We rent out small horizontal injection moulding machines with up to 50 t of clamping force, and customers now ask for an injection moulding take-out robot with them.
It stands on the floor behind the press, reaches in through the rear door, and goes to a new site and new hands every few months.

1. It takes out sprues, runners and parts of up to 1 kg, centred within 50 mm of the gripper's axis. It grips sprues 4 to 5 mm thick and reports a missed one.
2. The tool travels 750 mm in and out, at up to 3 m/s.
3. In a mould opened by 200 mm it draws the part 50 mm off its core, at up to 0.5 m/s. Take-out adds no more than 1.5 s of open time.
4. Outside, it turns the part by 90° and sets it down anywhere along 200 mm.
5. The stand fits a floor space of 650 × 400 mm. With the arm withdrawn, nothing reaches more than 900 mm behind the press's rear face.
6. The press offers two M10 threads in its rear face, one above the other, about 230 and 1,020 mm above the floor. The open mould's middle lies 270 mm to one side of them and 1,160 mm up.
7. Supplies are 200 V single phase, fused at 10 A, and air at 5 bar.
8. No single failed contact may defeat a stop or let the mould close on the arm. Arm and tool must be 30 mm clear of the press first.
9. A part at rest stays held if air or power fails.
10. One person rolls it over a level floor and connects it within an hour. Mass is under 95 kg.
11. It works two shifts, a part every 10 s, at 5 to 40 °C in plastic dust and oil mist.
12. We need 120 a year, at a middle price.

**Design reasoning**

**750 mm of reach in a 900 mm aisle**

The reach and the aisle pull against each other, so I start there. A one-piece arm needs its 750 mm of travel plus about 130 mm for its two guide blocks. Withdrawn, it would stand about 995 mm behind the press's face, before any cable chain. I therefore split the stroke. A 600 mm arm moves 375 mm on its carriage, and a tool slide moves another 375 mm on the arm. A toothed belt round two idlers in the arm's ends couples them: one run is clamped to the carriage, the other to the tool slide. One motor then gives the tool double the arm's speed. At home the tray under the cable chain's bend ends 762 mm behind the press.

The second choice is where stripping happens. A small slide at the tool would move the least mass, but its motor and reducer, 1.9 kg, would ride into the mould at 3 m/s. The estimated masses are 4.8 kg for the arm and 3.4 kg for tool slide and part. At 20 m/s² at the tool, the entry belt pulls 4.8 × 10 + 2 × 3.4 × 20 = 184 N, before friction and rotor. The extra 1.9 kg would add 76 N to every start and stop, and a motor with a 60 mm frame would have to fit between the mould's halves. So a fixed beam runs along the press, a carriage strips along it, and the arm hangs under the carriage.

**Driving the two long axes**

A screw of 16 mm lead would turn at 5,600 rpm for the arm's 1.5 m/s. I use T5 belts, 20 mm wide, with steel cords. The entry motor is a 400 W servo of 1.27 N·m with a 5:1 reducer and a 30-tooth pulley of 23.9 mm pitch radius: 1.27 × 5 × 0.9 / 0.0239 = 239 N. It reaches 1.5 m/s at 3,000 rpm. It stays on the carriage and pulls on an open belt clamped to the arm's ends. Two 30 mm rollers lead that belt up round the pulley; 30 mm is the least over which this belt may bend backwards.

The strip axis moves about 17 kg at 8 m/s², which is 136 N before friction and rotor. A 200 W motor of 0.64 N·m through 10:1 gives 241 N. Both drives are limited to 570 N, because each end of these two belts sits in a clamp of twelve grooves at 47.5 N a tooth. With 285 N of preload the shorter strand can pull more than that, so a lower limit has to be worked out. An outboard bearing on each pulley shares the belt's pull with the reducer.

At rest with the arm out, arm, tool and part load its two carriage blocks with about 28 N·m. Over their 72 mm spacing that is 390 N a block, against a rating of 6.37 kN. The strip rails see their worst load at rest with the arm withdrawn: about 36 N·m over rails 72 mm apart, or 500 N shared by two blocks of 11.4 kN each.

If the arm runs on at full speed, it carries 0.5 × 4.8 × 1.5² + 0.5 × 3.4 × 3² = 21 J, and about 26 J with the motor's rotor. A 30 J hydraulic shock absorber waits 1 mm past each end of the stroke. A motor still pushing with 570 N would add 9 J over its 16 mm, so the limit sensors, which trip at the same places, must cut the drive within 7 mm, or about 5 ms, to stay under 30 J. That isn't shown yet and has to be worked out. The slower strip axis stops on urethane buffers.

**Beam, arm and stand**

Beam and arm are 6063-T6 extrusions. Their hollow sections would cost far more to mill from solid, even at 120 a year. The beam is 114 mm high, and the belt returns inside it. With 17 kg at the far end, 486 mm beyond the last support, its section keeps the sag from bending under 0.05 mm. The seats of both strip rails are routed in one set-up, so the rails lie parallel. The arm is 32 mm thick between its rails, one on each face, which keeps it slim in the mould.

The stand is 40 × 40 aluminium profile, sawn and tapped. Most plates of the carriage and wrist are milled 6061-T6, and cabinet and covers are laser-cut DC01 sheet. None of these needs a casting tool, which 120 a year would hardly repay.

**Turning and holding the part**

Outside the mould only two end positions are needed, so the wrist is an air vane actuator of 1.8 N·m. A 1 kg part 50 mm off the gripper's axis, itself 10 mm off the wrist's, asks for 9.81 × 0.06 = 0.6 N·m. A lever on the shaft meets two stop screws, which end the turn at 90° before the vane reaches its own stops.

The gripper has a 20 mm cylinder. Air gives 132 N on the rod side, and a spring adds about 65 N. The piston acts on each jaw 18 mm from its pivot and the pad's middle lies at 36 mm, so each jaw grips with 197 / 2 × 18 / 36 = 49 N. Without air the spring leaves 16 N a jaw. Two reed switches watch the piston. One closes only when the jaws shut empty, the other when they are open; with a sprue held, neither closes.

**Keeping the mould off the arm**

Two force-guided relays in series release the mould. Each has its own home sensor, as a single one that stuck on would release both. One sensor works its relay directly, the other through the I/O board. Stop devices reach a safety relay on two channels, and two contactors in series cut the servo drives. A stop also vents the lines to wrist and gripper, which is why the gripper needs its spring, and the check valve under 9.

**Lines, assembly and service**

Mains, press and pendant plug in under the cabinet's floor. A 33 mm conduit arches from the main cover to the carriage, and a cable chain goes on to the tool slide. The stand is built first, then the cabinet, the beam with its drive, the carriage with the arm hung under it, the wrist and gripper, and last lines and covers. A lid in the main cover's roof reaches the valves and the strip belt's tension screw. The cabinet door comes off with eleven screws.

**Against the brief**

1. Payload: missed for a 1 kg part centred more than 20 mm to the side, or 10 mm above or below. At rest the pads, 16 mm wide, resist 2 × 49 N × 8 mm = 0.78 N·m, against 0.49 N·m from a part 50 mm to the side. Braking at 20 m/s² puts 1.0 N·m on them, which is too much, so such a part must be moved at 10 m/s² at most, for 0.5 N·m. That turns it about the upright axis, where the pads resist with little but friction: 0.5 × 2 × 49 N × 4 mm = 0.2 N·m, enough for 1 kg at 20 mm, but only at 10 mm under full braking, so a 1 kg part between the two must be moved as gently. One centred above or below turns about the sprue, against 0.5 × 2 × 49 N × 2 mm = 0.1 N·m, enough for 1 kg at 10 mm if moved as gently, but only at 5 mm under full braking. A suction cup on the part, fed from the wrist's spare port, must take the other 0.3 to 0.4 N·m, or 6 to 8 N at 50 mm, and be tested with it. Its holder, its hose past the turning wrist and its place on each part have to be worked out. Sprue detection is to be tested; the switches are set at assembly with a 3 mm pin in the jaws.
2. Reach and speed: met, 750 mm and 3 m/s.
3. Stripping: to be tested on each mould. Arm, strikers and cable loops are about 140 mm wide, which leaves some 60 mm of the 200 mm, less whatever the part overhangs. The 50 mm draw takes all but 10 mm of that; a part that needs more calls for a wider opening, still to be asked of the buyer. Along the sprue the pads pull by friction alone, 0.5 × 2 × 49 N = 49 N, so the press must eject a part that sits tighter. Time adds up to 0.4 s in, 0.4 s out (0.55 s at 10 m/s²) and about 0.4 s for stripping and gripping; to be tested against 1.5 s.
4. Turn: met, 90°. Set-down: partly met. It covers 240 mm, but there is no vertical axis, so a belt or chute must stand just below the gripper's height of 1,160 mm, or the part drops. Whether the buyer will provide one is open; if not, a vertical axis must be added.
5. Space: met. The stand takes 559 × 335 mm. The rear reach is 762 mm, or 779 mm with a shock absorber pushed in.
6. Press: met. The tie brackets slide along the posts' slots, and the gripper at the mould's height covers 154 to 394 mm from the threads. From about 1,370 mm up, sensors and cables stand up to 24 mm past the plane of the press's face, so each press must be checked there; one that is in the way needs deeper tie brackets.
7. Supplies: air met, as wrist and gripper are rated at 5 bar. 1,100 W at 200 V is about 6 A of the 10 A, but the drives' rectifiers draw more than their watts suggest, so the current has to be worked out from their data.
8. Stops: to be tested, including each home sensor stuck on. Each works only its own relay, so one that sticks on can't release the mould alone. The two stand 16 mm apart, with a limit sensor as close beside them, and the test must show that none of the three disturbs another. Clearance is met: the two trip with the arm 36 and 52 mm clear, so the mould waits for 52 mm, and for 36 mm at least if one sticks on.
9. Holding: missed for heavy parts far off centre. With a friction of 0.5 the spring holds 16 N against 9.8 N, but without air the pads resist only 2 × 16 N × 8 mm = 0.26 N·m. A 1 kg part centred more than about 25 mm to the side may tilt out. Full braking needs 22 N, so a 1 kg part may slip then. The vented wrist may also sag to a stop, and that jolt must be tested with a 1 kg part in the jaws. A pilot-operated check valve at the gripper must trap its closing air, which keeps 49 N a jaw and so 0.78 N·m. It needs a hand release and a leak test. Its place on the gripper and the line that opens it have to be worked out.
10. Rolling: missed, as it tips too soon. Mass: to be weighed with the outriggers asked for below; 82 kg is estimated without them. The hour is to be tested. With the carriage out the robot tips at 2 to 3° on its castors, so it is rolled with the carriage in, which gives just over 4°. That is too little: fold-out outriggers must give the usual 10° all round, wherever carriage and arm slide. Those toward the press fold in for the last stretch, with the arm withdrawn, where the press itself stops a fall; the others stay out until it holds the stand. Their reach has to be worked out, within the 13 kg left, and folded they must stay inside the 650 × 400 mm. At work it stands on its feet, bolted to the press.
11. Duty: to be tested, for belts and chain above all. An open inlet would let the fan blow dust into the cabinet, so a mat covers it, in a rubber frame glued under the floor. The mat pulls out from below to be washed. Fine dust and oil mist still pass it and need cleaning out between rentals, and the cabinet's heat has to be tested with the mat at 40 °C. Several plugs inside the cabinet are alike, so each lead must carry a label with its socket's name.
12. Volume: the processes suit 120 a year. The price is not costed, and must be before release.

The drives' lower force limit, the changes under 1, 9 and 10 and the labels under 11 are not yet in the model that follows. All must be in it before we release it for building.

design.py (build123d, millimetres) builds the pieces and their assembly, and ends with product, the parts list, where each made piece names the folder of its shop programs. Part 1 of 5:

FILE: design.py
"""Floor-standing side-entry take-out robot: servo strip axis, telescopic servo entry arm, 90 degree air wrist and gripper."""

import math

from build123d import *


# ---- Threads and screws: pitch, clearance hole, counterbore and its depth
PITCH = {3: 0.5, 4: 0.7, 5: 0.8, 6: 1, 8: 1.25, 12: 1.75}
CLEAR = {3: 3.4, 4: 4.5, 5: 5.5, 6: 6.6, 8: 9}
COUNTERBORE = {3: (6.5, 3.5), 4: (8, 4.5), 5: (9.5, 5.5), 6: (11, 7)}
CAP_HEAD = {3: (5.5, 2.5), 4: (7, 3), 5: (8.5, 4), 6: (10, 5), 8: (13, 6)}  # ISO 4762: head, key
BUTTON_HEAD = {3: (5.7, 1.65, 2), 4: (7.6, 2.2, 2.5), 5: (9.5, 2.75, 3), 8: (14, 4.4, 5)}  # ISO 7380: head, height, key
CLINCH_HOLE, CLINCH_BODY = {3: 4.2, 4: 5.4, 5: 6.4}, {3: (6.3, 1.5), 4: (7.9, 2), 5: (8.7, 2)}
STUD_HOLE = 5
STANDOFF_HOLE = 4.2
LEAD_IN = 0.5
DOWEL_D, PIN_PRESS, PIN_PLAY = 6, 0.02, 0.03  # pressed pins are m6
DOWEL_TIGHT, DOWEL_FREE = DOWEL_D - PIN_PRESS, DOWEL_D + PIN_PLAY
BEARING_PRESS = 0.01  # of a ring in its seat or on its journal

OVERRUN, LIMIT_TRIP = 5, 1  # past the end of a stroke: the strip's buffers; the limit switches, and the entry's shock absorbers
ABSORBER_STROKE = 16
STRIP_STROKE = (-20, 220)
ENTRY_STROKE = (-60, 315)  # of the arm on the carriage, and again of the tool slide on the arm: 750 at the tool
STRIP_RANGE, ENTRY_RANGE = ((back - over, out + over) for (back, out), over in ((STRIP_STROKE, OVERRUN), (ENTRY_STROKE, LIMIT_TRIP + ABSORBER_STROKE)))
WRIST_TURN = 90
PISTON_STROKE = 4

# ---- Stand: 40 x 40 profile with 8 mm slots
PROFILE = 40
SLOT_OPENING, SLOT_LIP, SLOT_ROOM, SLOT_DEPTH = 8.2, 4.5, 20, 12.2
CORE_HOLE = 6.8
STAND_W, STAND_D, STAND_H = 450, 310, 1350
POST_X, POST_Y = (STAND_W - PROFILE) / 2, (STAND_D - PROFILE) / 2
CASTOR_H, CASTOR_WHEEL, CASTOR_TRAIL = 54, 40, 12
CASTOR_SWIVEL = (35, 35, -65, -40)
FOOT_BAR_T = 12
POST_Z = CASTOR_H + FOOT_BAR_T
POST_L = STAND_H - POST_Z
LONG_RAIL_L, SHORT_RAIL_L = STAND_W - 2 * PROFILE, STAND_D - 2 * PROFILE
BASE_RAIL_Z, MIDDLE_RAIL_Z, TOP_RAIL_Z = 490, 910, STAND_H - PROFILE / 2
LEVELLER_Y, LEVELLER_H, LEVELLER_BASE = 77, 148, 48  # the base stands 2 clear of the circle that the castor sweeps
LEVELLER_LIFT = 12  # screwed up, so that the stand rolls on its castors
PANEL_T, PANEL_X, PANEL_PLAY = 1.2, 217, 1
PANEL_H = MIDDLE_RAIL_Z - BASE_RAIL_Z - PROFILE
PANEL_EDGE = 15  # from the frame to a panel's screws
TIE_T, TIE_W, TIE_LEG, TIE_REACH, TIE_SLOT_X = 6, 30, 47, 60, 40
TIE_STAND_OFF = 10  # of the press from the stand and the cabinet's back
TIE_Z = (228, 1020)
AIR_PLATE_T, AIR_PLATE_Z, AIR_PLATE_H, AIR_PLATE_W = 8, 1312, 106, 135
AIR_PLATE_BOLTS = [(0, 0, 20), (0, 0, -35)]
REGULATOR_Y, REGULATOR_Z = 30, 22
DUMP_VALVE_Y = 95
REGULATOR_BOLTS = [(0, -8, 22), (0, 8, 22)]

# ---- Cabinet, from the middle of its underside
CABINET_W, CABINET_D, CABINET_H, CABINET_T = 334, 310, 760, 1.5
CABINET_LIFT = 13
CABINET_Z = BASE_RAIL_Z + PROFILE / 2 + CABINET_LIFT
SHELL_Y = CABINET_D / 2 - CABINET_T
SIDE_FLANGE, PAN_FLANGE = 24, 22
CABINET_FEET = [(x, y, 0) for x in (-70, 70) for y in (-POST_Y, POST_Y)]
ROOF_TIES, ROOF_GAP = [(x, y) for x, y, _ in CABINET_FEET if y > 0], STAND_H - PROFILE - CABINET_Z - CABINET_H
DOOR_SCREW_X, DOOR_SCREW_Z, HATCH_SCREW_Z = 154, (11, 198, 458, 716), 96
SILL_SCREW_X = (0, 98)
DOOR_SCREWS = [(s * DOOR_SCREW_X, z) for s in (-1, 1) for z in DOOR_SCREW_Z] + [(DOOR_SCREW_X, HATCH_SCREW_Z)]
DUCT_Y, DUCT_SCREW_Z = -133, (418, 594)
PULL_Z, PULL_W, PULL_H = 612, 78, 38
HATCH_X, HATCH_Z, HATCH_W, HATCH_H = 124, 74, 30, 84
RATING_PLATE, RATING_PLATE_T = (-111, 44, 84, 44), 0.8
ROOF_GLANDS = [(x, -80) for x in (-80, -30, 20)]
GLAND_THREAD = 25
BRACKET_T = 2
BREAKER_Y, BREAKER_X, BREAKER_SCREW_Z = -142, 121, 26
BREAKER_FEET = [(BREAKER_X + x, BREAKER_Y + 22) for x in (-11, 11)]
FAN_AT, FAN_SIZE, FAN_PITCH = (-85, 35), 92, 82.5  # in the floor
MAT_FRAME, MAT_W, MAT_T = (120, 6), 104, 3  # under the fan; the mat lies clear of its screws' heads
INLET_AT, SOCKETS_AT, SOCKET_THREAD = (BREAKER_X, 20), [(20, 60), (65, 60)], 20  # in the floor, with room under it for the plugs
VENT_Z, VENT_PITCH = 690, 12  # in both sides
CHASSIS_W, CHASSIS_Z, CHASSIS_GAP = 270, (140, 730), 15
CHASSIS_Y = SHELL_Y - CHASSIS_GAP - BRACKET_T
CHASSIS_POSTS = [(x, z) for x in (-122, 122) for z in (152, 490, 720)]
DRIVES_AT, DRIVE_EARS = [(-92, 625), (-37, 625)], [(0, -82), (0, 82)]
SUPPLY_AT, SUPPLY_EARS = (-35, 425), [(-86, 0), (86, 0)]
FILTER_AT, FILTER_EARS = (95, 410), [(0, -48), (0, 48)]
DIN_RAIL_AT, DIN_RAIL_L, DIN_RAIL_EARS = (0, 260), 250, [(-118, 0), (118, 0)]
CONTACTOR_X, SAFETY_RELAY_X, TERMINALS_X = (86, 36), -10, -70
INTERLOCK_AT, INTERLOCK_EARS = (-50, 175), [(-42, 0), (42, 0)]
EARTH_AT, LUG_T, LUG_L, LOCK_WASHER_T = (90, 175), 0.8, 17, 0.6
FLOOR_EARTH_AT, BACK_EARTH_AT, DOOR_EARTH_AT = (20, -90), (65, 105), RATING_PLATE[:2]
BOARD_W, BOARD_H, BOARD_T, BOARD_LIFT = 110, 90, 1.6, 6
BOARD_HOLES = [(x * (BOARD_W / 2 - 5), y * (BOARD_H / 2 - 5)) for x in (-1, 1) for y in (-1, 1)]
BOARDS_AT = [(55, 655), (55, 545)]
CONTROLLER_PLUGS = {"power": (-32, 36), "strip": (-46, 13), "entry": (-46, -15), "link": (-5, -36), "pendant": (28, -36)}
IO_PLUGS = {"power": (-33, 36), "link": (-5, 36), "valves": (28, 36), "deck": (-30, -36), "carriage": (0, -36), "press": (26, -36), "relays": (47, -17), "safety": (47, 4)}

# ---- Top plate and main cover, from the middle of the stand on the plate's top
DECK_T = 12
DECK_Z = STAND_H + DECK_T
CABLE_WINDOW = (-110, 50, -105, -55)
COVER_T = 1.2
COVER_X, COVER_H, COVER_R = (-220, 80), 151, (48, 30)
COVER_FRONT = -STAND_D / 2 + COVER_T
BEAM_GAP_Y, BEAM_GAP_H = 62, 116
COVER_SCREWS = [(-207, 23), (0, 139), (0, 19), (72, 72), (72, 16)]
COVER_BACK_SCREWS = [(-110, 28), (40, 28)]
DISPLAYS_AT, DISPLAY = [(-181, 59), (-131, 59)], 30
RACK_FEET = [(x, -133) for x in (-150, 20)]
STOP_BUTTON_AT, RESET_BUTTON_AT, AIR_HOLE_AT, VALVE_HOLE_AT = (-75, 58), (-110, 85), (10, 26), (-25, 26)
ROOF_OPENING, ROOF_LAP = (-156, 10, -35, 135), 14  # over the valves, the junction block and the strip belt's jack screw
ROOF_LID = [edge + s * ROOF_LAP for edge, s in zip(ROOF_OPENING, (-1, 1, -1, 1))]
ROOF_LID_SCREWS = [(x + s * ROOF_LAP / 2, y + t * ROOF_LAP / 2) for x, s in zip(ROOF_OPENING[:2], (-1, 1)) for y, t in zip(ROOF_OPENING[2:], (-1, 1))]
MANIFOLD_AT, MANIFOLD_EARS = (-40, 5), [(-42, 0), (42, 0)]
DECK_JUNCTION_AT, SENSOR_HOLE_AT = (-110, 58), (-202, 20)
EJECTOR_AT, EJECTOR_EARS = (45, 5), [(0, -44), (0, 44)]
CONDUIT_AT, CONDUIT_D, CONDUIT_THREAD, FITTING_H = (20, -80), 33, 37, 28

# ---- T5 belts, 20 wide, and their wheels
BELT_PITCH, BELT_W, BELT_LAND, BELT_BACK, BELT_TOOTH = 5, 20, 0.425, 0.575, 1.2
PULLEY_W, BIG_TEETH, SMALL_TEETH = 24, 30, 24
BIG_R, SMALL_R = (teeth * BELT_PITCH / (2 * math.pi) for teeth in (BIG_TEETH, SMALL_TEETH))
ROLLER_D = 30  # the least that a steel-cord T5 belt may be bent backwards over
AXLE_D, IDLER_BEARING = 10, (10, 22, 6, 13.8)  # 6900: bore, outside, width, inner ring
ARM_AXLE_Z = 13  # the idlers' axles are h8 pins that slide in and lie shut in
IDLER_SEAT = IDLER_BEARING[1] - BEARING_PRESS
SLEEVE_D, SLEEVE_BORE = 13, 10.2
CLAMP_L, SHORT_CLAMP_L, CLAMP_W, CLAMP_T = 12 * BELT_PITCH, 10 * BELT_PITCH, 36, 5  # a tooth bears 47.5 N: 570 and 475 N
CLAMP_SQUEEZE = 0.1
CLAMP_LAND, CLAMP_CHANNEL = BELT_LAND + BELT_BACK - CLAMP_SQUEEZE, BELT_W + 0.6
CLAMP_GROOVE = (2.1, 2.9, BELT_TOOTH + 0.2, 30)  # width at its foot and at its mouth, depth, slope of the mouth
CLAMP_HOLES, SHORT_CLAMP_HOLES = ([(s * (length / 2 - 10), v) for s in (-1, 1) for v in (-14, 14)] for length in (CLAMP_L, SHORT_CLAMP_L))
DRAW_SCREW_OFF, DRAW_SCREW_SINK, BELT_GAP = 5, 25, BELT_PITCH  # between the doubling belt's ends

# ---- Servo motors and reducers of the 60 mm frame
FRAME, SHAFT_D = 60, 14
MOTOR_PILOT, MOTOR_PCD, MOTOR_FLANGE = 50, 70, 7
ENTRY_MOTOR_L, STRIP_MOTOR_L = 120, 95
REDUCER_L, REDUCER_PILOT, REDUCER_PCD = 65, 40, 52
PLATE_T = 8
REDUCER_SHAFT, KEY_AT, KEY_L, PULLEY_HUB = (5, 35), 20, 25, 30  # from its collar to its end
PULLEY_OUT = 32  # from the reducer's face to the middle of its pulley
STUB_BEARING, STUB_FLANGE = (15, 24, 5, 17.9), (22, 2)  # 6802, outboard of a drive pulley
STUB_SEAT = PULLEY_OUT + PULLEY_W / 2 + STUB_FLANGE[1] + 0.5
OUTRIGGER_X, OUTRIGGER_W, OUTRIGGER_T, OUTRIGGER_SCREWS = (-18, 30, 46), 40, 6.5, [(38, y) for y in (-14, 14)]
OUTRIGGER_BORE = STUB_BEARING[1] + 0.01
MOTOR_BOLTS, REDUCER_BOLTS = ([(pcd / 2 * math.cos(a), pcd / 2 * math.sin(a)) for a in (math.radians(45 + 90 * k) for k in range(4))] for pcd in (MOTOR_PCD, REDUCER_PCD))
STRIP_RATIO, ENTRY_RATIO = 10, 5
COLLAR_R, COLLAR_SCREW, COLLAR_TURN = 17, (-3, 11, 22 - REDUCER_L), 22

# ---- Guides: rail width, height, hole pitch, hole, counterbore, its depth; block height, gap, width, length, hole pitch, thread, its depth
STRIP_GUIDE = dict(w=15, h=15, pitch=60, hole=4.5, head=7.5, sink=5.3, top=28, gap=4.3, width=34, length=61.4, holes=26, thread=4, deep=5)
ARM_GUIDE = dict(w=15, h=10, pitch=40, hole=3.5, head=6, sink=4.5, top=16, gap=4, width=32, length=58.8, holes=25, thread=3, deep=4)
STRIP_SPAN, ARM_SPAN = 90, 72  # between the two blocks on a rail

# ---- Beam, from its front face half-way between the rails
BEAM_X, BEAM_T, BEAM_Z = (-135, 798), 46, (-51, 63)
BEAM = Vector(0, 115, DECK_Z - BEAM_Z[0])
BEAM_EAVE, BEAM_WALLS = (15, 7), (11, 41)
BELT_CHANNEL = (5, 43, 45)
STRIP_RAIL_Z, STRIP_RAIL_X, STRIP_RAIL_L = 36, 492.5, 405
STRIP_RAIL_HOLES = [k * STRIP_GUIDE["pitch"] for k in range(-3, 4)]
RAIL_SEAT, RAIL_SEAT_W, RAIL_SEAT_X = 1, 16, 280  # milled; the rail lies against the seat's lower edge
NUT_BAR, NUT_LIP = (8, 5), 3
END_CAP_T, END_CAP_SCREWS = 3, [(23, 32), (23, -32)]
STRIP_PULLEY_X, STRIP_IDLER_X, STRIP_BELT_Z = -170, 740, 28
STRIP_BELT_Y = PULLEY_OUT - PLATE_T
IDLER_PLATE, IDLER_PLATE_T = 46, 6
IDLER_WINDOW, IDLER_WINDOW_Z = 64, 20
IDLER_PLATE_SCREWS = [(x, z) for x in (-18, 18) for z in (-19, 19)]
DRIVE_PLATE_SCREWS = [(x, z) for x in (50, 73) for z in (-8, -30)]
DRIVE_PLATE_END, JACK_X, JACK_Z = 85, 96, -19
BEAM_BLOCK_X, BEAM_BLOCK = (-20, 63, 165), (30, 50, 105)
BEAM_BLOCK_FEET, BEAM_BLOCK_BOLTS, EARTH_SCREW = (-38, -14), (38, 66), (-25, 52)
STOP_POST, STOP_Z, BUFFER_Y, BUFFER_D, BUFFER_L = (20, 55, 24), -8, -37, 16, 15
STOP_SCREWS, BUFFER_FLOOR, ARM_STOP_FLOOR = (-6, 6), 5, 10
SENSOR_RAIL_T, SENSOR_RAIL_Z, SENSOR_Y = 3, 47, 16
SENSOR_RAIL_X, SENSOR_RAIL_SCREWS, SENSOR_RAIL_SCREW_Z = (340, 750), (400, 700), 28  # its end shuts in the idler's axle
CLIP_X, CLIP_Z, CLIP_T, CLIP_D, TUBE_CLIP_D = (130, 330, 560), -20, 2.4, 8, 10.5
CLIP_EYE, TUBE_CLIP_EYE = ((d / 2 + 1.2, -d / 2 - 7) for d in (CLIP_D, TUBE_CLIP_D))
SENSOR_L, SENSOR_OUT = 32, 19

# ---- Arm, from its middle at the height of its rails
ARM = Vector(431, -142, 1267)
ARM_L, ARM_T, ARM_Z = 600, 32, (-19, 64)
ARM_BELT_Z, ARM_RECESS, ARM_WAIST, ARM_IDLER_Y = 35, 38, 25, 277.5
IDLER_SLOT, IDLER_SLOT_L = PULLEY_W + 2, 46
ARM_RAIL_L, ARM_SHOULDER = 545, 1  # each rail lies on a milled seat, against a shoulder over it
ARM_RAIL_HOLES = [(k + 0.5) * ARM_GUIDE["pitch"] for k in range(-7, 7)]
ENTRY_MIDDLE = (ENTRY_RANGE[1] + ENTRY_RANGE[0]) / 2
BUMPERS_AT = [(s * (ARM_RAIL_L + BUFFER_D) / 2, -1) for s in (-1, 1)]  # they keep the tool slide on its rail; in use it stops 2.6 short of them
STRIKER, STRIKER_FINGER, STRIKER_Y, STRIKER_Z = (15, 26, 23), (40, 10), ARM_L / 2 - 11, -5  # about the struck face
STRIKER_SCREWS = [(9, z) for z in (-5.5, 5.5)]
BLOCK_X = ARM_T / 2 + ARM_GUIDE["top"]
CLAMP_SPACER_T = BLOCK_X - SMALL_R - BELT_BACK
ANCHOR_FOOT, ANCHOR_UNDER, ANCHOR_H = 12, 6.5, 12.5
ANCHOR_CLAMP_Y = ANCHOR_FOOT + 0.5 + CLAMP_L / 2
ANCHOR_SCREWS, ANCHOR_DRAW_Z = [(x, ANCHOR_FOOT / 2) for x in (-8, 8)], 5.5
ANCHOR_OVERHANG, ANCHOR_TRAVEL = 45, 3  # the rear anchor slides on the end plate's tail, to tighten the entry belt
END_PLATE_T, END_PLATE_W, END_PLATE_BOTTOM, END_PLATE_SCREWS = 6, 30, -27, (16, 56)
TAIL_T, TAIL_LUG, TAIL_SCREW_SEAT = 14, 8, 30
DOG_Y, DOG_Z, DOG, DOG_SCREWS = 246, 59, (40, 10), (-15, 15)
CHAIN_Y, CHAIN_Z, CHAIN_W, CHAIN_T, CHAIN_PITCH = -323, 9, 46, 22, 30
CHAIN_BEND_LINKS, CHAIN_LEG_LINKS = 6, (4, 12)
CHAIN_R = CHAIN_PITCH / 2 / math.sin(math.pi / 2 / CHAIN_BEND_LINKS)
TRAY_T, TRAY_R, TRAY_SCREWS = 2, 72, [(x, -10) for x in (-8, 8)]
KEEPER_TURN, KEEPER_W, KEEPER_R, KEEPER_FOOT = -45, 30, (41.5, 69.5), 16
KEEPER_SCREWS = [(KEEPER_R[1] + 10, y) for y in (-8, 8)]
END_LINK_L, END_LINK_CHEEK, END_LINK_PLAY = 34, 2, 0.2
END_LINK_BASE, END_LINK_SCREWS = CHAIN_R - BLOCK_X - PLATE_T, [(24, z) for z in (-10, 10)]
END_LINKS_Y, END_LINK_Z = [CHAIN_Y + links * CHAIN_PITCH for links in CHAIN_LEG_LINKS], CHAIN_Z + CHAIN_W / 2

# ---- Carriage, from the entry pulley's middle
HEAD = Vector(ARM.X, -35, 1399)
BOX_X, SIDE_PLATE_T = PULLEY_OUT - PLATE_T, 10
BOX_FRONT, BOX_TOP = -60, 51
CARRIAGE_T = 12
CARRIAGE_Y = BEAM.Y + RAIL_SEAT - STRIP_GUIDE["top"] - HEAD.Y
RAILS_Z = BEAM.Z - HEAD.Z
CARRIAGE_X, CARRIAGE_BOTTOM = -111, -40
CARRIAGE_TOP = RAILS_Z + STRIP_BELT_Z + BIG_R + BELT_BACK + CLAMP_SPACER_T
STRIP_BLOCKS = [(5 - k * STRIP_SPAN, RAILS_Z + s * STRIP_RAIL_Z) for k in (0, 1) for s in (-1, 1)]
TIE_BLOCK_Y, TIE_BLOCK_Z, TIE_BLOCK_BOLTS = 73, (-43, 65), (-22, 14, 50)
TIE_BLOCK_DOWELS = [(-17, z) for z in TIE_BLOCK_BOLTS[::2]]
SIDE_SCREWS = [(84, 11 + z) for z in (-48, -35, 0, 35, 48)]
MOTOR_PLATE_SCREWS = [(91, z) for z in (-25, 8, 40)]
LID_T, LID_BACK, LID_SCREWS = 14, 55, [(y, 44) for y in (-39, 3, 43)]
ROLLER_Y = 29
ENTRY_BELT_BACK = ARM.Z + ARM_Z[1] + ANCHOR_UNDER - HEAD.Z
ROLLER_Z, ROLLER_TRAVEL = ENTRY_BELT_BACK + ROLLER_D / 2, 6
BOX_BOTTOM, MOTOR_PLATE_BOTTOM = -70, -64
GUARD_SCREWS = [(x, z) for x in (-28, 29) for z in (-36, 16)]
HANGER_Y, HANGER_Z = (-70, 99), (-156, -34)
HANGER_NOTCH = (-56, -124)  # room for the rear striker
HANGER_SCREWS, HANGER_DOWELS = [(y, -49) for y in (-51, 3, 55, 85)], [(y, -49) for y in (-13, 70)]
ARM_BLOCKS_Y = ARM.Y + ENTRY_MIDDLE - HEAD.Y
ABSORBER_D, ABSORBER_L, ABSORBER_ROD, ABSORBER_OUT = 14, 80, 6, 30  # M14 x 1.5
ABSORBER_X, ABSORBER_Z, ABSORBER_BLOCK = 10, -9.5, (19, 20, 31)  # from the hanger's face and the rails' height
ABSORBER_SCREWS = [(y, z) for y in (-5, 5) for z in (-10.5, 10.5)]
ABSORBERS_Y = [ARM.Y + end + s * STRIKER_Y - HEAD.Y for end, s in zip(ENTRY_RANGE[::-1], (-1, 1))]  # their noses
FIXED_CLAMPS_Y = (-9.5, -9.5 + SHORT_CLAMP_L + BELT_GAP)
ENTRY_TRIPS = (ENTRY_STROKE[1] + LIMIT_TRIP, ENTRY_STROKE[0] - LIMIT_TRIP, ENTRY_STROKE[0] + 15, ENTRY_STROKE[0] + 31)  # both limits; two for home, outside the mould, one for each of its relays
ENTRY_SENSORS = [(ARM.Y + trip - math.copysign(DOG_Y - DOG[0] / 2, trip) - HEAD.Y, ARM.Z + DOG_Z + 1 - HEAD.Z) for trip in ENTRY_TRIPS]
DRIP_TRAY_W, DRIP_TRAY_SCREWS = 54, (10, 85)
BELT_BRACKET_X, BELT_BRACKET_SCREWS, BELT_BRACKET_DOWELS, FLAG_W = -41, (-45, 0, 45), (-19, 19), 30
STRIP_SENSOR_X = [HEAD.X + BELT_BRACKET_X + x for x in (STRIP_STROKE[0] - LIMIT_TRIP - FLAG_W / 2, 2 - FLAG_W / 2, STRIP_STROKE[1] + LIMIT_TRIP + FLAG_W / 2)]  # limit, home, limit
HOOD_X, HOOD_BACK, HOOD_TOP, HOOD_R = (-173, BOX_X + SIDE_PLATE_T), 20, 113, (22, 12)
HOOD_SKIRT, HOOD_NOTCH = 38, 56
HOOD_FRONT = BOX_FRONT - BRACKET_T
HOOD_SCREWS = [(x, z) for x in (-5, 5) for z in (73, 98)]
HOOD_FOOT, HOOD_FOOT_SCREWS = (22, 20), [(x, 11) for x in (-12, 12)]
HOOD_CONDUIT_AT, HOOD_TONGUE = (-51, -20), 30  # the tongue reaches so far round the conduit
JUNCTION_AT, JUNCTION_EARS, LID_EARTH_AT = (4, -20), [(0, -28), (0, 28)], (-15, -8)

# ---- Tool slide, from the middle of its blocks' top faces
TOOL = ARM + (BLOCK_X, -ENTRY_MIDDLE, 0)
TOOL_PLATE_Y, TOOL_PLATE_Z, TOOL_TOWER = (-87, 65), (-24, 17), (CLAMP_L / 2, 55)
WRIST_HANGER_SCREWS = [(y, z) for y in (-40, -15) for z in (-16, -1)]
WRIST_HANGER_DOWEL, WRIST_HANGER_DOWELS = 4, [(y, -8.5) for y in (-60, -15)]

# ---- Wrist, from its axis at the housing's front face
WRIST_W, WRIST_L, WRIST_H = 44, 64, 58
WRIST_ON_TOOL = Vector(PLATE_T - WRIST_W / 2, 56, -106)
WRIST = TOOL + WRIST_ON_TOOL
WRIST_BEARING, REAR_BEARING_Y = (15, 28, 7, 19.2), -42  # 6902
WRIST_SEAT, WRIST_JOURNAL = WRIST_BEARING[1] - BEARING_PRESS, WRIST_BEARING[0] - 0.02  # the journal slides in, with retaining compound
CIRCLIP_T, CIRCLIP_GROOVE, CIRCLIP_SLOT = 1.2, 29.4, 1.3  # DIN 472, 28
CIRCLIP_BACK, CIRCLIP_LUG, CIRCLIP_GAP, CIRCLIP_EYE = 2.9, 4.8, 5.4, 2
CIRCLIP_Y = (REAR_BEARING_Y + WRIST_BEARING[2], -WRIST_BEARING[2] - CIRCLIP_T)
CIRCLIP_GROOVE_Y = (CIRCLIP_Y[0] + CIRCLIP_T - CIRCLIP_SLOT, CIRCLIP_Y[1])
WRIST_BOLTS, WRIST_DOWELS = [(y, z) for y in (-8, -30) for z in (-21, 21)], [(-19, z) for z in (-21, 21)]
LEVER_Y, LEVER_T, LEVER_HUB, LEVER_TIP = -50, 10, 26, 18
STOP_SCREW_D, STOP_SCREW_L, STOP_SCREW_X, STOP_SCREW_Y = 8, 16, -14, LEVER_Y + 1  # they end the turn, short of the vane's own stops
LEVER_BOSS, LEVER_POCKET = 19, (LEVER_Y - 7, REAR_BEARING_Y, -LEVER_TIP - 2, LEVER_TIP + 2)
ACTUATOR_BOLTS, ACTUATOR_D, ACTUATOR_L, ACTUATOR_SHAFT = [(x, z) for x in (-16, 16) for z in (-23.5, 23.5)], 46, 44, 8
ACTUATOR_PORTS = (-15, -33)
SPRING_PIN, PUNCH_HOLE = (3, 24, 0.6), 4.5  # ISO 8752: diameter, length, wall
HOUSING_CLIP_AT, HUB_CLIP_Y = (-3, -19), 108
VACUUM_PORT, CABLE_HOLE, CABLE_HOLE_D = (25, -52), (8, -37), 14
CABLE_LOOP_AT, CABLE_LOOP_R = (34, 29), 31
HUB_D, HUB_END, HUB_FLAT = 36, 118, 4
BAR_Y, BAR_T = (45, 223), 10
BAR_SCREWS = [(y, z) for y in (62, 94) for z in (-10, 10)]

# ---- Gripper, from its cylinder's axis at the body's rear face
GRIPPER_W, GRIPPER_L, GRIPPER_H = 28, 80, 50
GRIP_ON_WRIST = Vector(HUB_FLAT - GRIPPER_W / 2, 185, 0)
GRIP = WRIST + GRIP_ON_WRIST
GRIPPER_SCREWS = [(y, z) for y in (18, 32) for z in (-14, 14)]
GRIPPER_DOWEL, GRIPPER_DOWELS = 3, [(6, -14), (25, 14)]
BORE_D, BORE_L, ROD_D, PLUG_L, PORT_Z = 20, 48, 8, 7, 4.5
PISTON_Y, SEAL_GROOVE = (13, 23), (16.6, 2.6)  # O-ring 16 x 2
CAP_SEAL_Y, PISTON_SEAL_Y = 3.3, 16
MAGNET_D, MAGNET_T = 19, 3  # a ring on the piston's back
ROD_SEAL_Y, ROD_GROOVE, SHUT_PORT_Y = 50, (5, 2.5), 43  # O-ring P5, JIS B 2406
PAD_Y, PAD_T, PAD_VEE = (27, 45), 4, 0.5  # a 90 degree vee across each pad takes the sprue
CAP_T, CAP_SCREWS = 5, [(8, 17), (-8, -17)]
JAW_T, JAW_SLOT_Y, JAW_PIVOT, CROSS_PIN_Y, JAW_REACH, JAW_BACK = 16, 56, (70, 18), 68, 46, 12
JAW_FACE = PAD_T + 0.1 - JAW_PIVOT[1]
JAW_SLOT, PIVOT_D, CROSS_PIN_D, CROSS_PIN_L, PIN_SLOT = JAW_T + 0.2, 4, 3, 20, 3.2
JAW_FORK, JAW_THROAT, FORK_SLOT, FORK_X = (-22, -15), -8, CROSS_PIN_D + 0.1, ROD_D / 2 + 0.2
SPRING_WIRE, SPRING_D, SPRING_FREE = 2, 18, 35
SWITCH_D, SWITCH_L, SWITCH_X, SWITCH_Z = 4, 18, -11.6, (-7, 7)  # in C-slots, 1.5 from the bore
SWITCH_SLOT, SWITCH_SLIT, SWITCH_SLOT_L, CAP_NOTCH = SWITCH_D + 0.2, 2.4, 29, (-9.4, 12)
SWITCH_SCREW, SWITCH_SCREW_Y = (1.6, 4), 6.5
# One switch closes when the jaws shut empty, the other when they are open; while they hold a runner, neither does.
EMPTY_SWITCH_OUT, OPEN_SWITCH_OUT = 3.9, 2.5  # from the magnet at each end of the stroke; set at assembly on a 3 mm pin in the jaws
SWITCH_Y = [PISTON_Y[0] - MAGNET_T / 2 + y for y in (-EMPTY_SWITCH_OUT, PISTON_STROKE + OPEN_SWITCH_OUT)]

PX, PY, PZ = Vector(1, 0, 0), Vector(0, 1, 0), Vector(0, 0, 1)
ON_BASE = (Align.CENTER, Align.CENTER, Align.MIN)
CUT = Mode.SUBTRACT


# ======== Features

def facing(point, way, across=None):
    """A place whose z points along way."""
    return Location(Plane(point, x_dir=across or (PY if abs(way.X) > 0.5 else PX), z_dir=way))


def axis_of(place, way=PZ):
    return (place * Pos(way)).position - place.position


def on_x(x, points):
    return [(x, y, z) for y, z in points]


def on_y(y, points):
    return [(x, y, z) for x, z in points]


def on_z(z, points):
    return [(x, y, z) for x, y in points]


def about(centre, points):
    return [(centre[0] + u, centre[1] + v) for u, v in points]


def square(pitch):
    return [(u * pitch / 2, v * pitch / 2) for u in (-1, 1) for v in (-1, 1)]


def oblong(u0, u1, v0, v1, radius=0):
    return [(u0, v0, radius), (u1, v0, radius), (u1, v1, radius), (u0, v1, radius)]


def window(centre, width, height, radius=0):
    return oblong(centre[0] - width / 2, centre[0] + width / 2, centre[1] - height / 2, centre[1] + height / 2, radius)


def outline(corners):
    """A face through corners (u, v) or (u, v, radius)."""
    points, spans = [Vector(c[0], c[1]) for c in corners], []
    for k, corner in enumerate(corners):
        here, radius = points[k], corner[2] if len(corner) > 2 else 0
        back, on = (points[k - 1] - here).normalized(), (points[(k + 1) % len(points)] - here).normalized()
        half = math.radians(back.get_angle(on)) / 2
        middle = here + (back + on).normalized() * radius * (1 / math.sin(half) - 1) if radius else None
        spans.append((here + back * radius / math.tan(half), middle, here + on * radius / math.tan(half)))
    edges = []
    for k, (start, middle, end) in enumerate(spans):
        if (spans[k - 1][2] - start).length > 1e-6:
            edges.append(Edge.make_line(spans[k - 1][2], start))
        if middle is not None:
            edges.append(Edge.make_three_point_arc(start, middle, end))
    return Face(Wire(edges))


def folded(path, t, radii=None):
    """The section of sheet bent along path, its thickness on the left; the inside radius is t unless given."""
    points = [Vector(*p) for p in path]
    lefts = [PZ.cross((b - a).normalized()) for a, b in zip(points, points[1:])]
    near, far = [], []
    for k, point in enumerate(points):
        before, after = lefts[max(k - 1, 0)], lefts[min(k, len(lefts) - 1)]
        other = point + (before + after) * t / (1 + before.dot(after))
        turn, inside = before.cross(after).Z, radii[k - 1] if radii and 0 < k < len(lefts) else t
        near.append((point.X, point.Y, 0 if abs(turn) < 1e-9 else inside + t * (turn > 0)))
        far.append((other.X, other.Y, 0 if abs(turn) < 1e-9 else inside + t * (turn < 0)))
    return near + far[::-1]


def prism(corners, axis, start, end, mode=Mode.ADD):
    """Extrudes an outline along an axis; its corners are (y, z), (x, z) or (x, y)."""
    plane, way = {"x": (Plane.YZ.offset(start), PX), "y": (Plane.XZ.offset(-start), PY), "z": (Plane.XY.offset(start), PZ)}[axis]
    extrude(plane * (corners if isinstance(corners, Face) else outline(corners)), amount=end - start, dir=way, mode=mode)


def slab(x0, x1, y0, y1, z0, z1, mode=Mode.ADD):
    with Locations(((x0 + x1) / 2, (y0 + y1) / 2, (z0 + z1) / 2)):
        Box(abs(x1 - x0), abs(y1 - y0), abs(z1 - z0), mode=mode)


def rounds(points, way, d, length, mode=Mode.ADD):
    with Locations(*[facing(p, way) for p in points]):
        Cylinder(d / 2, length, align=ON_BASE, mode=mode)


def holes(points, way, d, depth):
    rounds(points, way, d, depth, CUT)


def tapped(points, way, size, depth):
    """Blind threads, drilled three pitches deeper."""
    holes(points, way, size, depth)
    holes(points, way, round(size - PITCH[size] + 0.01, 1), depth + 3 * PITCH[size])


def counterbored(points, way, size, through):
    holes(points, way, CLEAR[size], through)
    holes(points, way, *COUNTERBORE[size])


def countersunk(points, way, d, mouth):
    with Locations(*[facing(p, way) for p in points]):
        Cone(mouth / 2, d / 2, (mouth - d) / 2, align=ON_BASE, mode=CUT)


def seat(point, way, d, depth):
    """A bore for a bearing or a pilot, with its lead-in."""
    holes([point], way, d, depth)
    countersunk([point], way, d, d + 2 * LEAD_IN)


def turned(profile, axis=Axis.Z):
    """Revolves a profile of (radius, place along the axis)."""
    revolve((Plane.XZ if axis == Axis.Z else Plane.XY) * outline(profile), axis)


def hexagon(z0, z1, flats, mode=Mode.ADD):
    prism([(flats / math.sqrt(3) * math.cos(k * math.pi / 3), flats / math.sqrt(3) * math.sin(k * math.pi / 3)) for k in range(6)], "z", z0, z1, mode)


def block_holes(guide, centres):
    return [p for centre in centres for p in about(centre, square(guide["holes"]))]


# ======== Stand

def profile_section():
    face, lip, floor = PROFILE / 2, PROFILE / 2 - SLOT_LIP, PROFILE / 2 - SLOT_DEPTH
    half = [(face, SLOT_OPENING / 2, 0.8), (lip, SLOT_OPENING / 2, 0), (lip, SLOT_ROOM / 2, 0), (13, SLOT_ROOM / 2, 0), (floor, 4.8, 0)]
    side = [(u, -v, r) for u, v, r in half] + half[::-1] + [(face, face, 3)]
    with BuildSketch() as section:
        add(outline([(u * c - v * s, u * s + v * c, r) for c, s in ((1, 0), (0, 1), (-1, 0), (0, -1)) for u, v, r in side]))
        Circle(CORE_HOLE / 2, mode=CUT)
        with GridLocations(PROFILE - 10, PROFILE - 10, 2, 2):
            RectangleRounded(5.5, 5.5, 1, mode=CUT)
    return section.face()


def stand_profile(length):
    with BuildPart() as bar:
        prism(profile_section(), "z", 0, length)
        holes([(0, 0, 0)], PZ, 8, 24)
        holes([(0, 0, length)], -PZ, 8, 24)
    return bar.part


def make_post():
    with BuildPart() as post:
        add(stand_profile(POST_L))
        # key holes for the rails' screws
        holes([(0, -PROFILE / 2, z - POST_Z) for z in (BASE_RAIL_Z, MIDDLE_RAIL_Z)], PY, 7, PROFILE)
        holes([(-PROFILE / 2, 0, BASE_RAIL_Z - POST_Z)], PX, 7, PROFILE)
        holes([(0, -PROFILE / 2, TOP_RAIL_Z - POST_Z)], PY, 7, PROFILE)
        holes([(-PROFILE / 2, 0, TOP_RAIL_Z - POST_Z)], PX, 7, PROFILE)
    return post.part


def make_long_rail():
    return stand_profile(LONG_RAIL_L)


def make_short_rail():
    return stand_profile(SHORT_RAIL_L)


def make_foot_bar():
    with BuildPart() as bar:
        slab(-PROFILE / 2, PROFILE / 2, -STAND_D / 2, STAND_D / 2, 0, FOOT_BAR_T)
        holes([(0, s * POST_Y, FOOT_BAR_T) for s in (-1, 1)], -PZ, CLEAR[8], FOOT_BAR_T)
        holes([(0, s * LEVELLER_Y, FOOT_BAR_T) for s in (-1, 1)], -PZ, 12, FOOT_BAR_T)
    return bar.part


PANEL_SCREWS = [(y * (SHORT_RAIL_L / 2 - PANEL_EDGE), z * (PANEL_H / 2 - PANEL_EDGE)) for y in (-1, 1) for z in (-1, 1)]


def make_side_panel():
    with BuildPart() as panel:
        prism(window((0, 0), SHORT_RAIL_L - 2 * PANEL_PLAY, PANEL_H - 2 * PANEL_PLAY, 2), "x", -PANEL_T, 0)
        holes(on_x(0, PANEL_SCREWS), -PX, CLEAR[4], PANEL_T)
    return panel.part


def make_tie_bracket():
    back = PROFILE / 2 + TIE_STAND_OFF
    with BuildPart() as bracket:
        prism(folded([(TIE_REACH, back), (0, back), (0, back - TIE_LEG)], TIE_T), "z", -TIE_W / 2, TIE_W / 2)
        holes([(0, 0, 0)], PX, CLEAR[8], TIE_T)
        prism(window((TIE_SLOT_X, 0), 18, 11, 5.5), "y", back - TIE_T, back, CUT)  # M10 into the press's frame
    return bracket.part


def make_air_plate():
    with BuildPart() as plate:
        prism(oblong(-PROFILE / 2, AIR_PLATE_W - PROFILE / 2, -AIR_PLATE_H / 2, AIR_PLATE_H / 2, 3), "x", -AIR_PLATE_T, 0)
        holes(AIR_PLATE_BOLTS, -PX, CLEAR[8], AIR_PLATE_T)
        holes([Vector(p) + (0, y, REGULATOR_Z) for p in REGULATOR_BOLTS for y in (REGULATOR_Y, DUMP_VALVE_Y)], -PX, 4, AIR_PLATE_T)
    return plate.part


POST_PLACES = [(x * POST_X, y * POST_Y) for x in (-1, 1) for y in (-1, 1)]
BEAM_BLOCK_SCREWS = [(x, BEAM.Y + y) for x in BEAM_BLOCK_X for y in BEAM_BLOCK_FEET]


def make_top_plate():
    with BuildPart() as plate:
        prism(oblong(-STAND_W / 2, STAND_W / 2, -STAND_D / 2, BEAM.Y + BEAM_T + COVER_T, 3), "z", -DECK_T, 0)
        prism(oblong(*CABLE_WINDOW, 12), "z", -DECK_T, 0, CUT)
        holes(on_z(0, POST_PLACES + BEAM_BLOCK_SCREWS), -PZ, CLEAR[8], DECK_T)
        countersunk(on_z(0, POST_PLACES), -PZ, CLEAR[8], 18)
        holes(on_z(0, RACK_FEET + about(MANIFOLD_AT, MANIFOLD_EARS) + about(EJECTOR_AT, EJECTOR_EARS)), -PZ, 4, DECK_T)
        holes(on_z(0, about(DECK_JUNCTION_AT, JUNCTION_EARS)), -PZ, 3, DECK_T)
    return plate.part


# ======== Cabinet

def spacer_bush(length):
    with BuildPart() as spacer:
        turned([(CLEAR[8] / 2, 0), (12, 0), (12.5, LEAD_IN), (12.5, length - LEAD_IN), (12, length), (CLEAR[8] / 2, length)])
    return spacer.part


def make_cabinet_spacer():
    return spacer_bush(CABINET_LIFT)


def make_roof_spacer():
    return spacer_bush(ROOF_GAP)


def make_cabinet_side():
    x = CABINET_W / 2
    with BuildPart() as side:
        prism(folded([(x - SIDE_FLANGE, -SHELL_Y), (x, -SHELL_Y), (x, SHELL_Y), (x - SIDE_FLANGE, SHELL_Y)], CABINET_T), "z", 0, CABINET_H)
        holes([(DOOR_SCREW_X, -SHELL_Y, z) for z in (*DOOR_SCREW_Z, HATCH_SCREW_Z)], PY, CLINCH_HOLE[4], CABINET_T)
        holes([(DOOR_SCREW_X, SHELL_Y, z) for z in DOOR_SCREW_Z], -PY, CLINCH_HOLE[4], CABINET_T)
        holes([(x, DUCT_Y, z) for z in DUCT_SCREW_Z], -PX, CLEAR[4], CABINET_T)
        with BuildSketch(Plane.YZ.offset(x)):  # the cooling air leaves here
            with Locations((0, VENT_Z)), GridLocations(VENT_PITCH, 1, 9, 1):
                SlotOverall(60, 6, rotation=90)
        extrude(amount=-CABINET_T, mode=CUT)
    return side.part


def cabinet_pan():
    """Floor or roof: a flange at front and back, between the sides' flanges."""
    x = CABINET_W / 2 - SIDE_FLANGE - LEAD_IN
    with BuildPart() as pan:
        prism(folded([(-SHELL_Y, PAN_FLANGE), (-SHELL_Y, 0), (SHELL_Y, 0), (SHELL_Y, PAN_FLANGE)], CABINET_T), "x", -x, x)
        prism(window((0, 0), CABINET_W - 2 * CABINET_T, 2 * SHELL_Y - 6 * CABINET_T), "z", 0, CABINET_T)
    return pan.part


def make_cabinet_floor():
    with BuildPart() as floor:
        add(cabinet_pan())
        holes(CABINET_FEET, PZ, CLEAR[8], CABINET_T)
        holes(on_z(0, BREAKER_FEET + about(FAN_AT, square(FAN_PITCH))), PZ, CLEAR[4], CABINET_T)
        holes(on_z(0, [INLET_AT]), PZ, GLAND_THREAD + 0.4, CABINET_T)
        holes(on_z(0, SOCKETS_AT), PZ, SOCKET_THREAD + 0.4, CABINET_T)
        with BuildSketch():  # the fan draws its air from under the cabinet
            with Locations(FAN_AT), GridLocations(10, 1, 7, 1):
                SlotOverall(62, 6, rotation=90)
        extrude(amount=CABINET_T, mode=CUT)
        holes(on_z(0, [FLOOR_EARTH_AT]), PZ, STUD_HOLE, CABINET_T)
        holes([(x, -SHELL_Y, DOOR_SCREW_Z[0]) for x in SILL_SCREW_X], PY, CLINCH_HOLE[4], CABINET_T)
    return floor.part


def make_cabinet_roof():
    with BuildPart() as roof:
        add(cabinet_pan())
        holes([(x, -y, 0) for x, y in ROOF_GLANDS], PZ, GLAND_THREAD + 0.4, CABINET_T)
        holes([(x, -y, 0) for x, y in ROOF_TIES], PZ, CLEAR[8], CABINET_T)
    return roof.part


DOOR_HOLES = DOOR_SCREWS + [(x, DOOR_SCREW_Z[0]) for x in SILL_SCREW_X]
BACK_HOLES = [(-x, z) for x, z in DOOR_SCREWS]


def make_door():
    with BuildPart() as door:
        prism(oblong(-CABINET_W / 2, CABINET_W / 2, 0, CABINET_H, 2), "y", -CABINET_T, 0)
        holes(on_y(0, DOOR_HOLES), -PY, CLEAR[4], CABINET_T)
        holes(on_y(0, [DOOR_EARTH_AT]), -PY, STUD_HOLE, CABINET_T)
        prism(window((0, PULL_Z), PULL_W - 6, PULL_H - 6, 4), "y", -CABINET_T, 0, CUT)
        prism(window((HATCH_X, HATCH_Z), HATCH_W, HATCH_H, 2), "y", -CABINET_T, 0, CUT)
    return door.part


def make_rating_plate():
    with BuildPart() as plate:
        prism(window((0, 0), *RATING_PLATE[2:], 2), "y", -RATING_PLATE_T, 0)
    return plate.part


def make_cabinet_back():  # it faces the press, and so is blank
    with BuildPart() as back:
        prism(oblong(-CABINET_W / 2, CABINET_W / 2, 0, CABINET_H, 2), "y", 0, CABINET_T)
        holes(on_y(0, BACK_HOLES + CHASSIS_POSTS), PY, CLEAR[4], CABINET_T)
        holes(on_y(0, [BACK_EARTH_AT]), PY, STUD_HOLE, CABINET_T)
    return back.part


CHASSIS_THREADS = [p for at in DRIVES_AT for p in about(at, DRIVE_EARS)] + about(SUPPLY_AT, SUPPLY_EARS) + about(FILTER_AT, FILTER_EARS) + about(INTERLOCK_AT, INTERLOCK_EARS)
BOARD_POSTS = [p for at in BOARDS_AT for p in about(at, BOARD_HOLES)]


def make_chassis():
    with BuildPart() as chassis:
        prism(oblong(-CHASSIS_W / 2, CHASSIS_W / 2, *CHASSIS_Z, 4), "y", 0, BRACKET_T)
        holes(on_y(0, CHASSIS_POSTS), PY, CLEAR[4], BRACKET_T)
        holes(on_y(0, CHASSIS_THREADS + about(DIN_RAIL_AT, DIN_RAIL_EARS)), PY, CLINCH_HOLE[4], BRACKET_T)
        holes(on_y(0, [EARTH_AT]), PY, STUD_HOLE, BRACKET_T)
        holes(on_y(0, BOARD_POSTS), PY, STANDOFF_HOLE, BRACKET_T)
    return chassis.part


def make_breaker_bracket():
    with BuildPart() as bracket:
        prism(folded([(BREAKER_Y, HATCH_Z + 50), (BREAKER_Y, CABINET_T), (BREAKER_Y + 32, CABINET_T)], BRACKET_T), "x", BREAKER_X - 20, BREAKER_X + 20)
        prism(window((BREAKER_X, HATCH_Z), 18, 28, 1.5), "y", BREAKER_Y, BREAKER_Y + BRACKET_T, CUT)
        holes([(BREAKER_X, BREAKER_Y, HATCH_Z + s * BREAKER_SCREW_Z) for s in (-1, 1)], PY, CLEAR[3], BRACKET_T)
        holes(on_z(CABINET_T, BREAKER_FEET), PZ, CLINCH_HOLE[4], BRACKET_T)
    return bracket.part


def bare_board():
    with BuildPart() as board:
        prism(window((0, 0), BOARD_W, BOARD_H), "z", 0, BOARD_T)
        holes(on_z(0, BOARD_HOLES), PZ, 3.2, BOARD_T)
    return board.part


def make_controller_board():
    return bare_board()


def make_io_board():
    return bare_board()


# ======== Main cover

def cover_outline(inset=0):
    return [(COVER_X[0] + inset, 0), (COVER_X[1] - inset, 0), (COVER_X[1] - inset, COVER_H - inset, COVER_R[1] - inset), (COVER_X[0] + inset, COVER_H - inset, COVER_R[0] - inset)]


def grommet_gate(at):
    """Open downward, so that the cover lifts off its cables."""
    return oblong(at[0] - 4.5, at[0] + 4.5, 0, at[1])

def make_cover_shell():
    back = BEAM.Y + BEAM_T
    with BuildPart() as shell:
        prism(folded([(COVER_X[1], 0), (COVER_X[1], COVER_H), (COVER_X[0], COVER_H), (COVER_X[0], 0)], COVER_T, [r - COVER_T for r in COVER_R[::-1]]), "y", COVER_FRONT, back)
        prism([(BEAM_GAP_Y, 0), (back, 0), (back, BEAM_GAP_H), (BEAM_GAP_Y, BEAM_GAP_H, 2)], "x", COVER_X[1] - COVER_T, COVER_X[1], CUT)
        holes(on_z(COVER_H, [CONDUIT_AT]), -PZ, CONDUIT_THREAD + 0.5, COVER_T)
        prism(oblong(*ROOF_OPENING, 6), "z", COVER_H - COVER_T, COVER_H, CUT)
        holes(on_z(COVER_H, ROOF_LID_SCREWS), -PZ, CLINCH_HOLE[5], COVER_T)
        holes(on_x(COVER_X[0], [STOP_BUTTON_AT, RESET_BUTTON_AT]), PX, 22.5, COVER_T)
        for at in (AIR_HOLE_AT, VALVE_HOLE_AT):
            holes(on_x(COVER_X[0], [at]), PX, 14, COVER_T)
            prism(grommet_gate(at), "x", COVER_X[0], COVER_X[0] + COVER_T, CUT)
    return shell.part


def make_roof_lid():  # with it off, the lines are threaded and plugged, and the cover stays on its conduit
    with BuildPart() as lid:
        prism(oblong(*ROOF_LID, 6), "z", 0, COVER_T)
        holes(on_z(0, ROOF_LID_SCREWS), PZ, CLEAR[5], COVER_T)
    return lid.part


def make_cover_front():
    with BuildPart() as front:
        prism(cover_outline(), "y", -COVER_T, 0)
        holes(on_y(0, COVER_SCREWS), -PY, CLEAR[3], COVER_T)
        for at in DISPLAYS_AT:
            prism(window(at, DISPLAY - 4, DISPLAY - 4, 1), "y", -COVER_T, 0, CUT)
    return front.part


def make_cover_back():
    with BuildPart() as back:
        prism(cover_outline(), "y", 0, COVER_T)
        holes(on_y(0, COVER_BACK_SCREWS), PY, CLEAR[5], COVER_T)
        holes(on_y(0, [SENSOR_HOLE_AT]), PY, 14, COVER_T)
        prism(grommet_gate(SENSOR_HOLE_AT), "y", 0, COVER_T, CUT)
    return back.part


def make_switch_rack():
    with BuildPart() as rack:
        prism(folded([(COVER_FRONT, COVER_H), (COVER_FRONT, 0), (COVER_FRONT + 32, 0)], BRACKET_T), "x", *COVER_X)
        prism(cover_outline(3), "y", COVER_FRONT, 0, Mode.INTERSECT)
        prism(oblong(-100, -20, 30, 125, 8), "y", COVER_FRONT, COVER_FRONT + BRACKET_T, CUT)
        for at in DISPLAYS_AT:
            prism(window(at, DISPLAY + 0.2, DISPLAY + 0.2), "y", COVER_FRONT, COVER_FRONT + BRACKET_T, CUT)
        holes(on_y(COVER_FRONT, COVER_SCREWS), PY, CLINCH_HOLE[3], BRACKET_T)
        holes(on_z(0, RACK_FEET), PZ, CLEAR[4], BRACKET_T)
    return rack.part


# ======== Strip axis

def beam_section():
    (bottom, top), (front, back), (eave, eave_t) = BEAM_Z, BEAM_WALLS, BEAM_EAVE
    room, floor = NUT_BAR[0] / 2 + 0.3, NUT_LIP + NUT_BAR[1] + 1
    slots = [p for z in (STRIP_RAIL_Z, -STRIP_RAIL_Z) for p in ((0, z + 2.5), (NUT_LIP, z + 2.5), (NUT_LIP, z + room), (floor, z + room), (floor, z - room), (NUT_LIP, z - room), (NUT_LIP, z - 2.5), (0, z - 2.5))]
    (y, upper), (_, lower) = END_CAP_SCREWS
    with BuildSketch() as section:
        add(outline([(0, bottom, 1), (BEAM_T, bottom, 1), (BEAM_T, top, 1), (BELT_CHANNEL[1], top, 1), (BELT_CHANNEL[1], BELT_CHANNEL[2]), (BELT_CHANNEL[0], BELT_CHANNEL[2]),
                     (BELT_CHANNEL[0], top, 1), (-eave, top, 1), (-eave, top - eave_t, 1), (0, top - eave_t), *slots]))
        # the belt returns through the upper room; the bosses carry the end cap's screws
        add(outline([(front, lower + 5, 2), (back, lower + 5, 2), (back, 40, 2), (y + 5, 40, 2), (y + 5, upper - 5, 3), (y - 5, upper - 5, 3), (y - 5, 40, 2), (front, 40, 2)]), mode=CUT)
        add(outline(oblong(front, back, bottom + 5, lower - 5, 2)), mode=CUT)
        with Locations(*END_CAP_SCREWS):
            Circle(4.2 / 2, mode=CUT)
    return section.face()


STRIP_DRIVE_AT = (STRIP_PULLEY_X, STRIP_BELT_Z)
RAIL_SEATS = [(low, low + RAIL_SEAT_W) for low in (s * STRIP_RAIL_Z - STRIP_GUIDE["w"] / 2 for s in (-1, 1))]
JACK_SCREWS = [(JACK_X, JACK_Z + z) for z in (-9, 9)]
STOP_X = (HEAD.X + CARRIAGE_X + STRIP_RANGE[0] - BUFFER_L - STOP_POST[0] / 2, HEAD.X + BOX_X + SIDE_PLATE_T + STRIP_RANGE[1] + BUFFER_L + STOP_POST[0] / 2)
STOP_HOLES = [(x, STOP_Z + z) for x in STOP_X for z in STOP_SCREWS]
BEAM_BOLTS = [(x, BEAM_Z[0] + z) for x in BEAM_BLOCK_X for z in BEAM_BLOCK_BOLTS]


def make_beam():
    front, back = BEAM_WALLS
    with BuildPart() as beam:
        prism(beam_section(), "x", *BEAM_X)
        for low, high in RAIL_SEATS:
            prism(oblong(RAIL_SEAT_X, BEAM_X[1] + RAIL_SEAT_W, low, high, 6), "y", 0, RAIL_SEAT, CUT)
        prism(oblong(STRIP_IDLER_X - IDLER_WINDOW / 2, STRIP_IDLER_X + IDLER_WINDOW / 2, front, back, 6), "z", IDLER_WINDOW_Z, BELT_CHANNEL[2], CUT)  # the idler drops in here
        holes([(STRIP_IDLER_X, 0, STRIP_BELT_Z)], PY, AXLE_D, BEAM_T)
        holes(on_y(0, about((STRIP_IDLER_X, STRIP_BELT_Z), IDLER_PLATE_SCREWS)), PY, 3, front + 1)
        holes(on_y(0, about(STRIP_DRIVE_AT, JACK_SCREWS)), PY, 4, front + 1)
        holes(on_y(0, about(STRIP_DRIVE_AT, DRIVE_PLATE_SCREWS) + STOP_HOLES), PY, 5, front + 1)
        holes(on_y(0, BEAM_BOLTS), PY, 8, front + 1)
        holes(on_y(BEAM_T, [(x, BEAM_Z[0] + z) for x, z in COVER_BACK_SCREWS]), -PY, 5, BEAM_T - back + 1)
        holes(on_y(BEAM_T, [(x, CLIP_Z) for x in CLIP_X] + [(x, SENSOR_RAIL_SCREW_Z) for x in SENSOR_RAIL_SCREWS]), -PY, 4, BEAM_T - back + 1)
        holes(on_x(BEAM_X[1], END_CAP_SCREWS), -PX, 5, 14)
    return beam.part


def make_beam_block():
    w, d, h = BEAM_BLOCK
    with BuildPart() as block:
        prism(oblong(-d, 0, 0, h, 1), "x", -w / 2, w / 2)
        tapped([(0, y, 0) for y in BEAM_BLOCK_FEET], PZ, 8, 20)
        holes([(0, 0, z) for z in BEAM_BLOCK_BOLTS], -PY, CLEAR[8], d)
        tapped(on_x(w / 2, [EARTH_SCREW]), -PX, 5, 13)
    return block.part


def make_nut_bar():
    with BuildPart() as bar:
        slab(-STRIP_RAIL_L / 2, STRIP_RAIL_L / 2, -NUT_BAR[0] / 2, NUT_BAR[0] / 2, -NUT_BAR[1], 0)
        holes([(x, 0, 0) for x in STRIP_RAIL_HOLES], -PZ, 4, NUT_BAR[1])
    return bar.part


def make_end_cap():
    with BuildPart() as cap:
        prism(oblong(-BEAM_EAVE[0], BEAM_T, *BEAM_Z, 4), "x", 0, END_CAP_T)
        holes(on_x(0, END_CAP_SCREWS), PX, CLEAR[5], END_CAP_T)
    return cap.part


def make_idler_plate():
    with BuildPart() as plate:
        prism(window((0, 0), IDLER_PLATE, IDLER_PLATE, 2), "y", -IDLER_PLATE_T, 0)
        holes(on_y(0, IDLER_PLATE_SCREWS), -PY, CLEAR[3], IDLER_PLATE_T)
    return plate.part


def make_stop_post():
    w, length, h = STOP_POST
    with BuildPart() as post:
        slab(-w / 2, w / 2, -length, 0, -h / 2, h / 2)
        holes([(0, 0, z) for z in STOP_SCREWS], -PY, CLEAR[5], length)
        holes([(w / 2, BUFFER_Y, 0)], -PX, 4, w)
    return post.part


def make_drive_plate():
    with BuildPart() as plate:
        prism(oblong(-35, DRIVE_PLATE_END, -48, 27, 3), "y", -PLATE_T, 0)
        seat((0, -PLATE_T, 0), PY, REDUCER_PILOT, PLATE_T)
        holes(on_y(0, REDUCER_BOLTS + [(v, -u) for u, v in OUTRIGGER_SCREWS]), -PY, CLEAR[5], PLATE_T)
        for at in DRIVE_PLATE_SCREWS:  # the plate slides to tighten the belt
            prism(window(at, CLEAR[5] + 8, CLEAR[5], CLEAR[5] / 2), "y", -PLATE_T, 0, CUT)
    return plate.part


def make_jack_block():
    with BuildPart() as block:
        slab(-6, 6, -12, 0, -15, 15)
        holes([(0, 0, z - JACK_Z) for _, z in JACK_SCREWS], -PY, CLEAR[4], 12)
        holes([(6, -5, 0)], -PX, 5, 12)
    return block.part


def make_sensor_rail():
    with BuildPart() as rail:
        half = (SENSOR_RAIL_X[1] - SENSOR_RAIL_X[0]) / 2
        prism(folded([(SENSOR_Y + 12, SENSOR_RAIL_Z), (0, SENSOR_RAIL_Z), (0, SENSOR_RAIL_SCREW_Z - 9)], SENSOR_RAIL_T), "x", 0, 2 * half)
        holes([(x - SENSOR_RAIL_X[0], 0, SENSOR_RAIL_SCREW_Z) for x in SENSOR_RAIL_SCREWS], PY, CLEAR[4], SENSOR_RAIL_T)
        holes([(x - SENSOR_RAIL_X[0], SENSOR_Y, SENSOR_RAIL_Z) for x in STRIP_SENSOR_X], -PZ, 8, SENSOR_RAIL_T)
    return rail.part
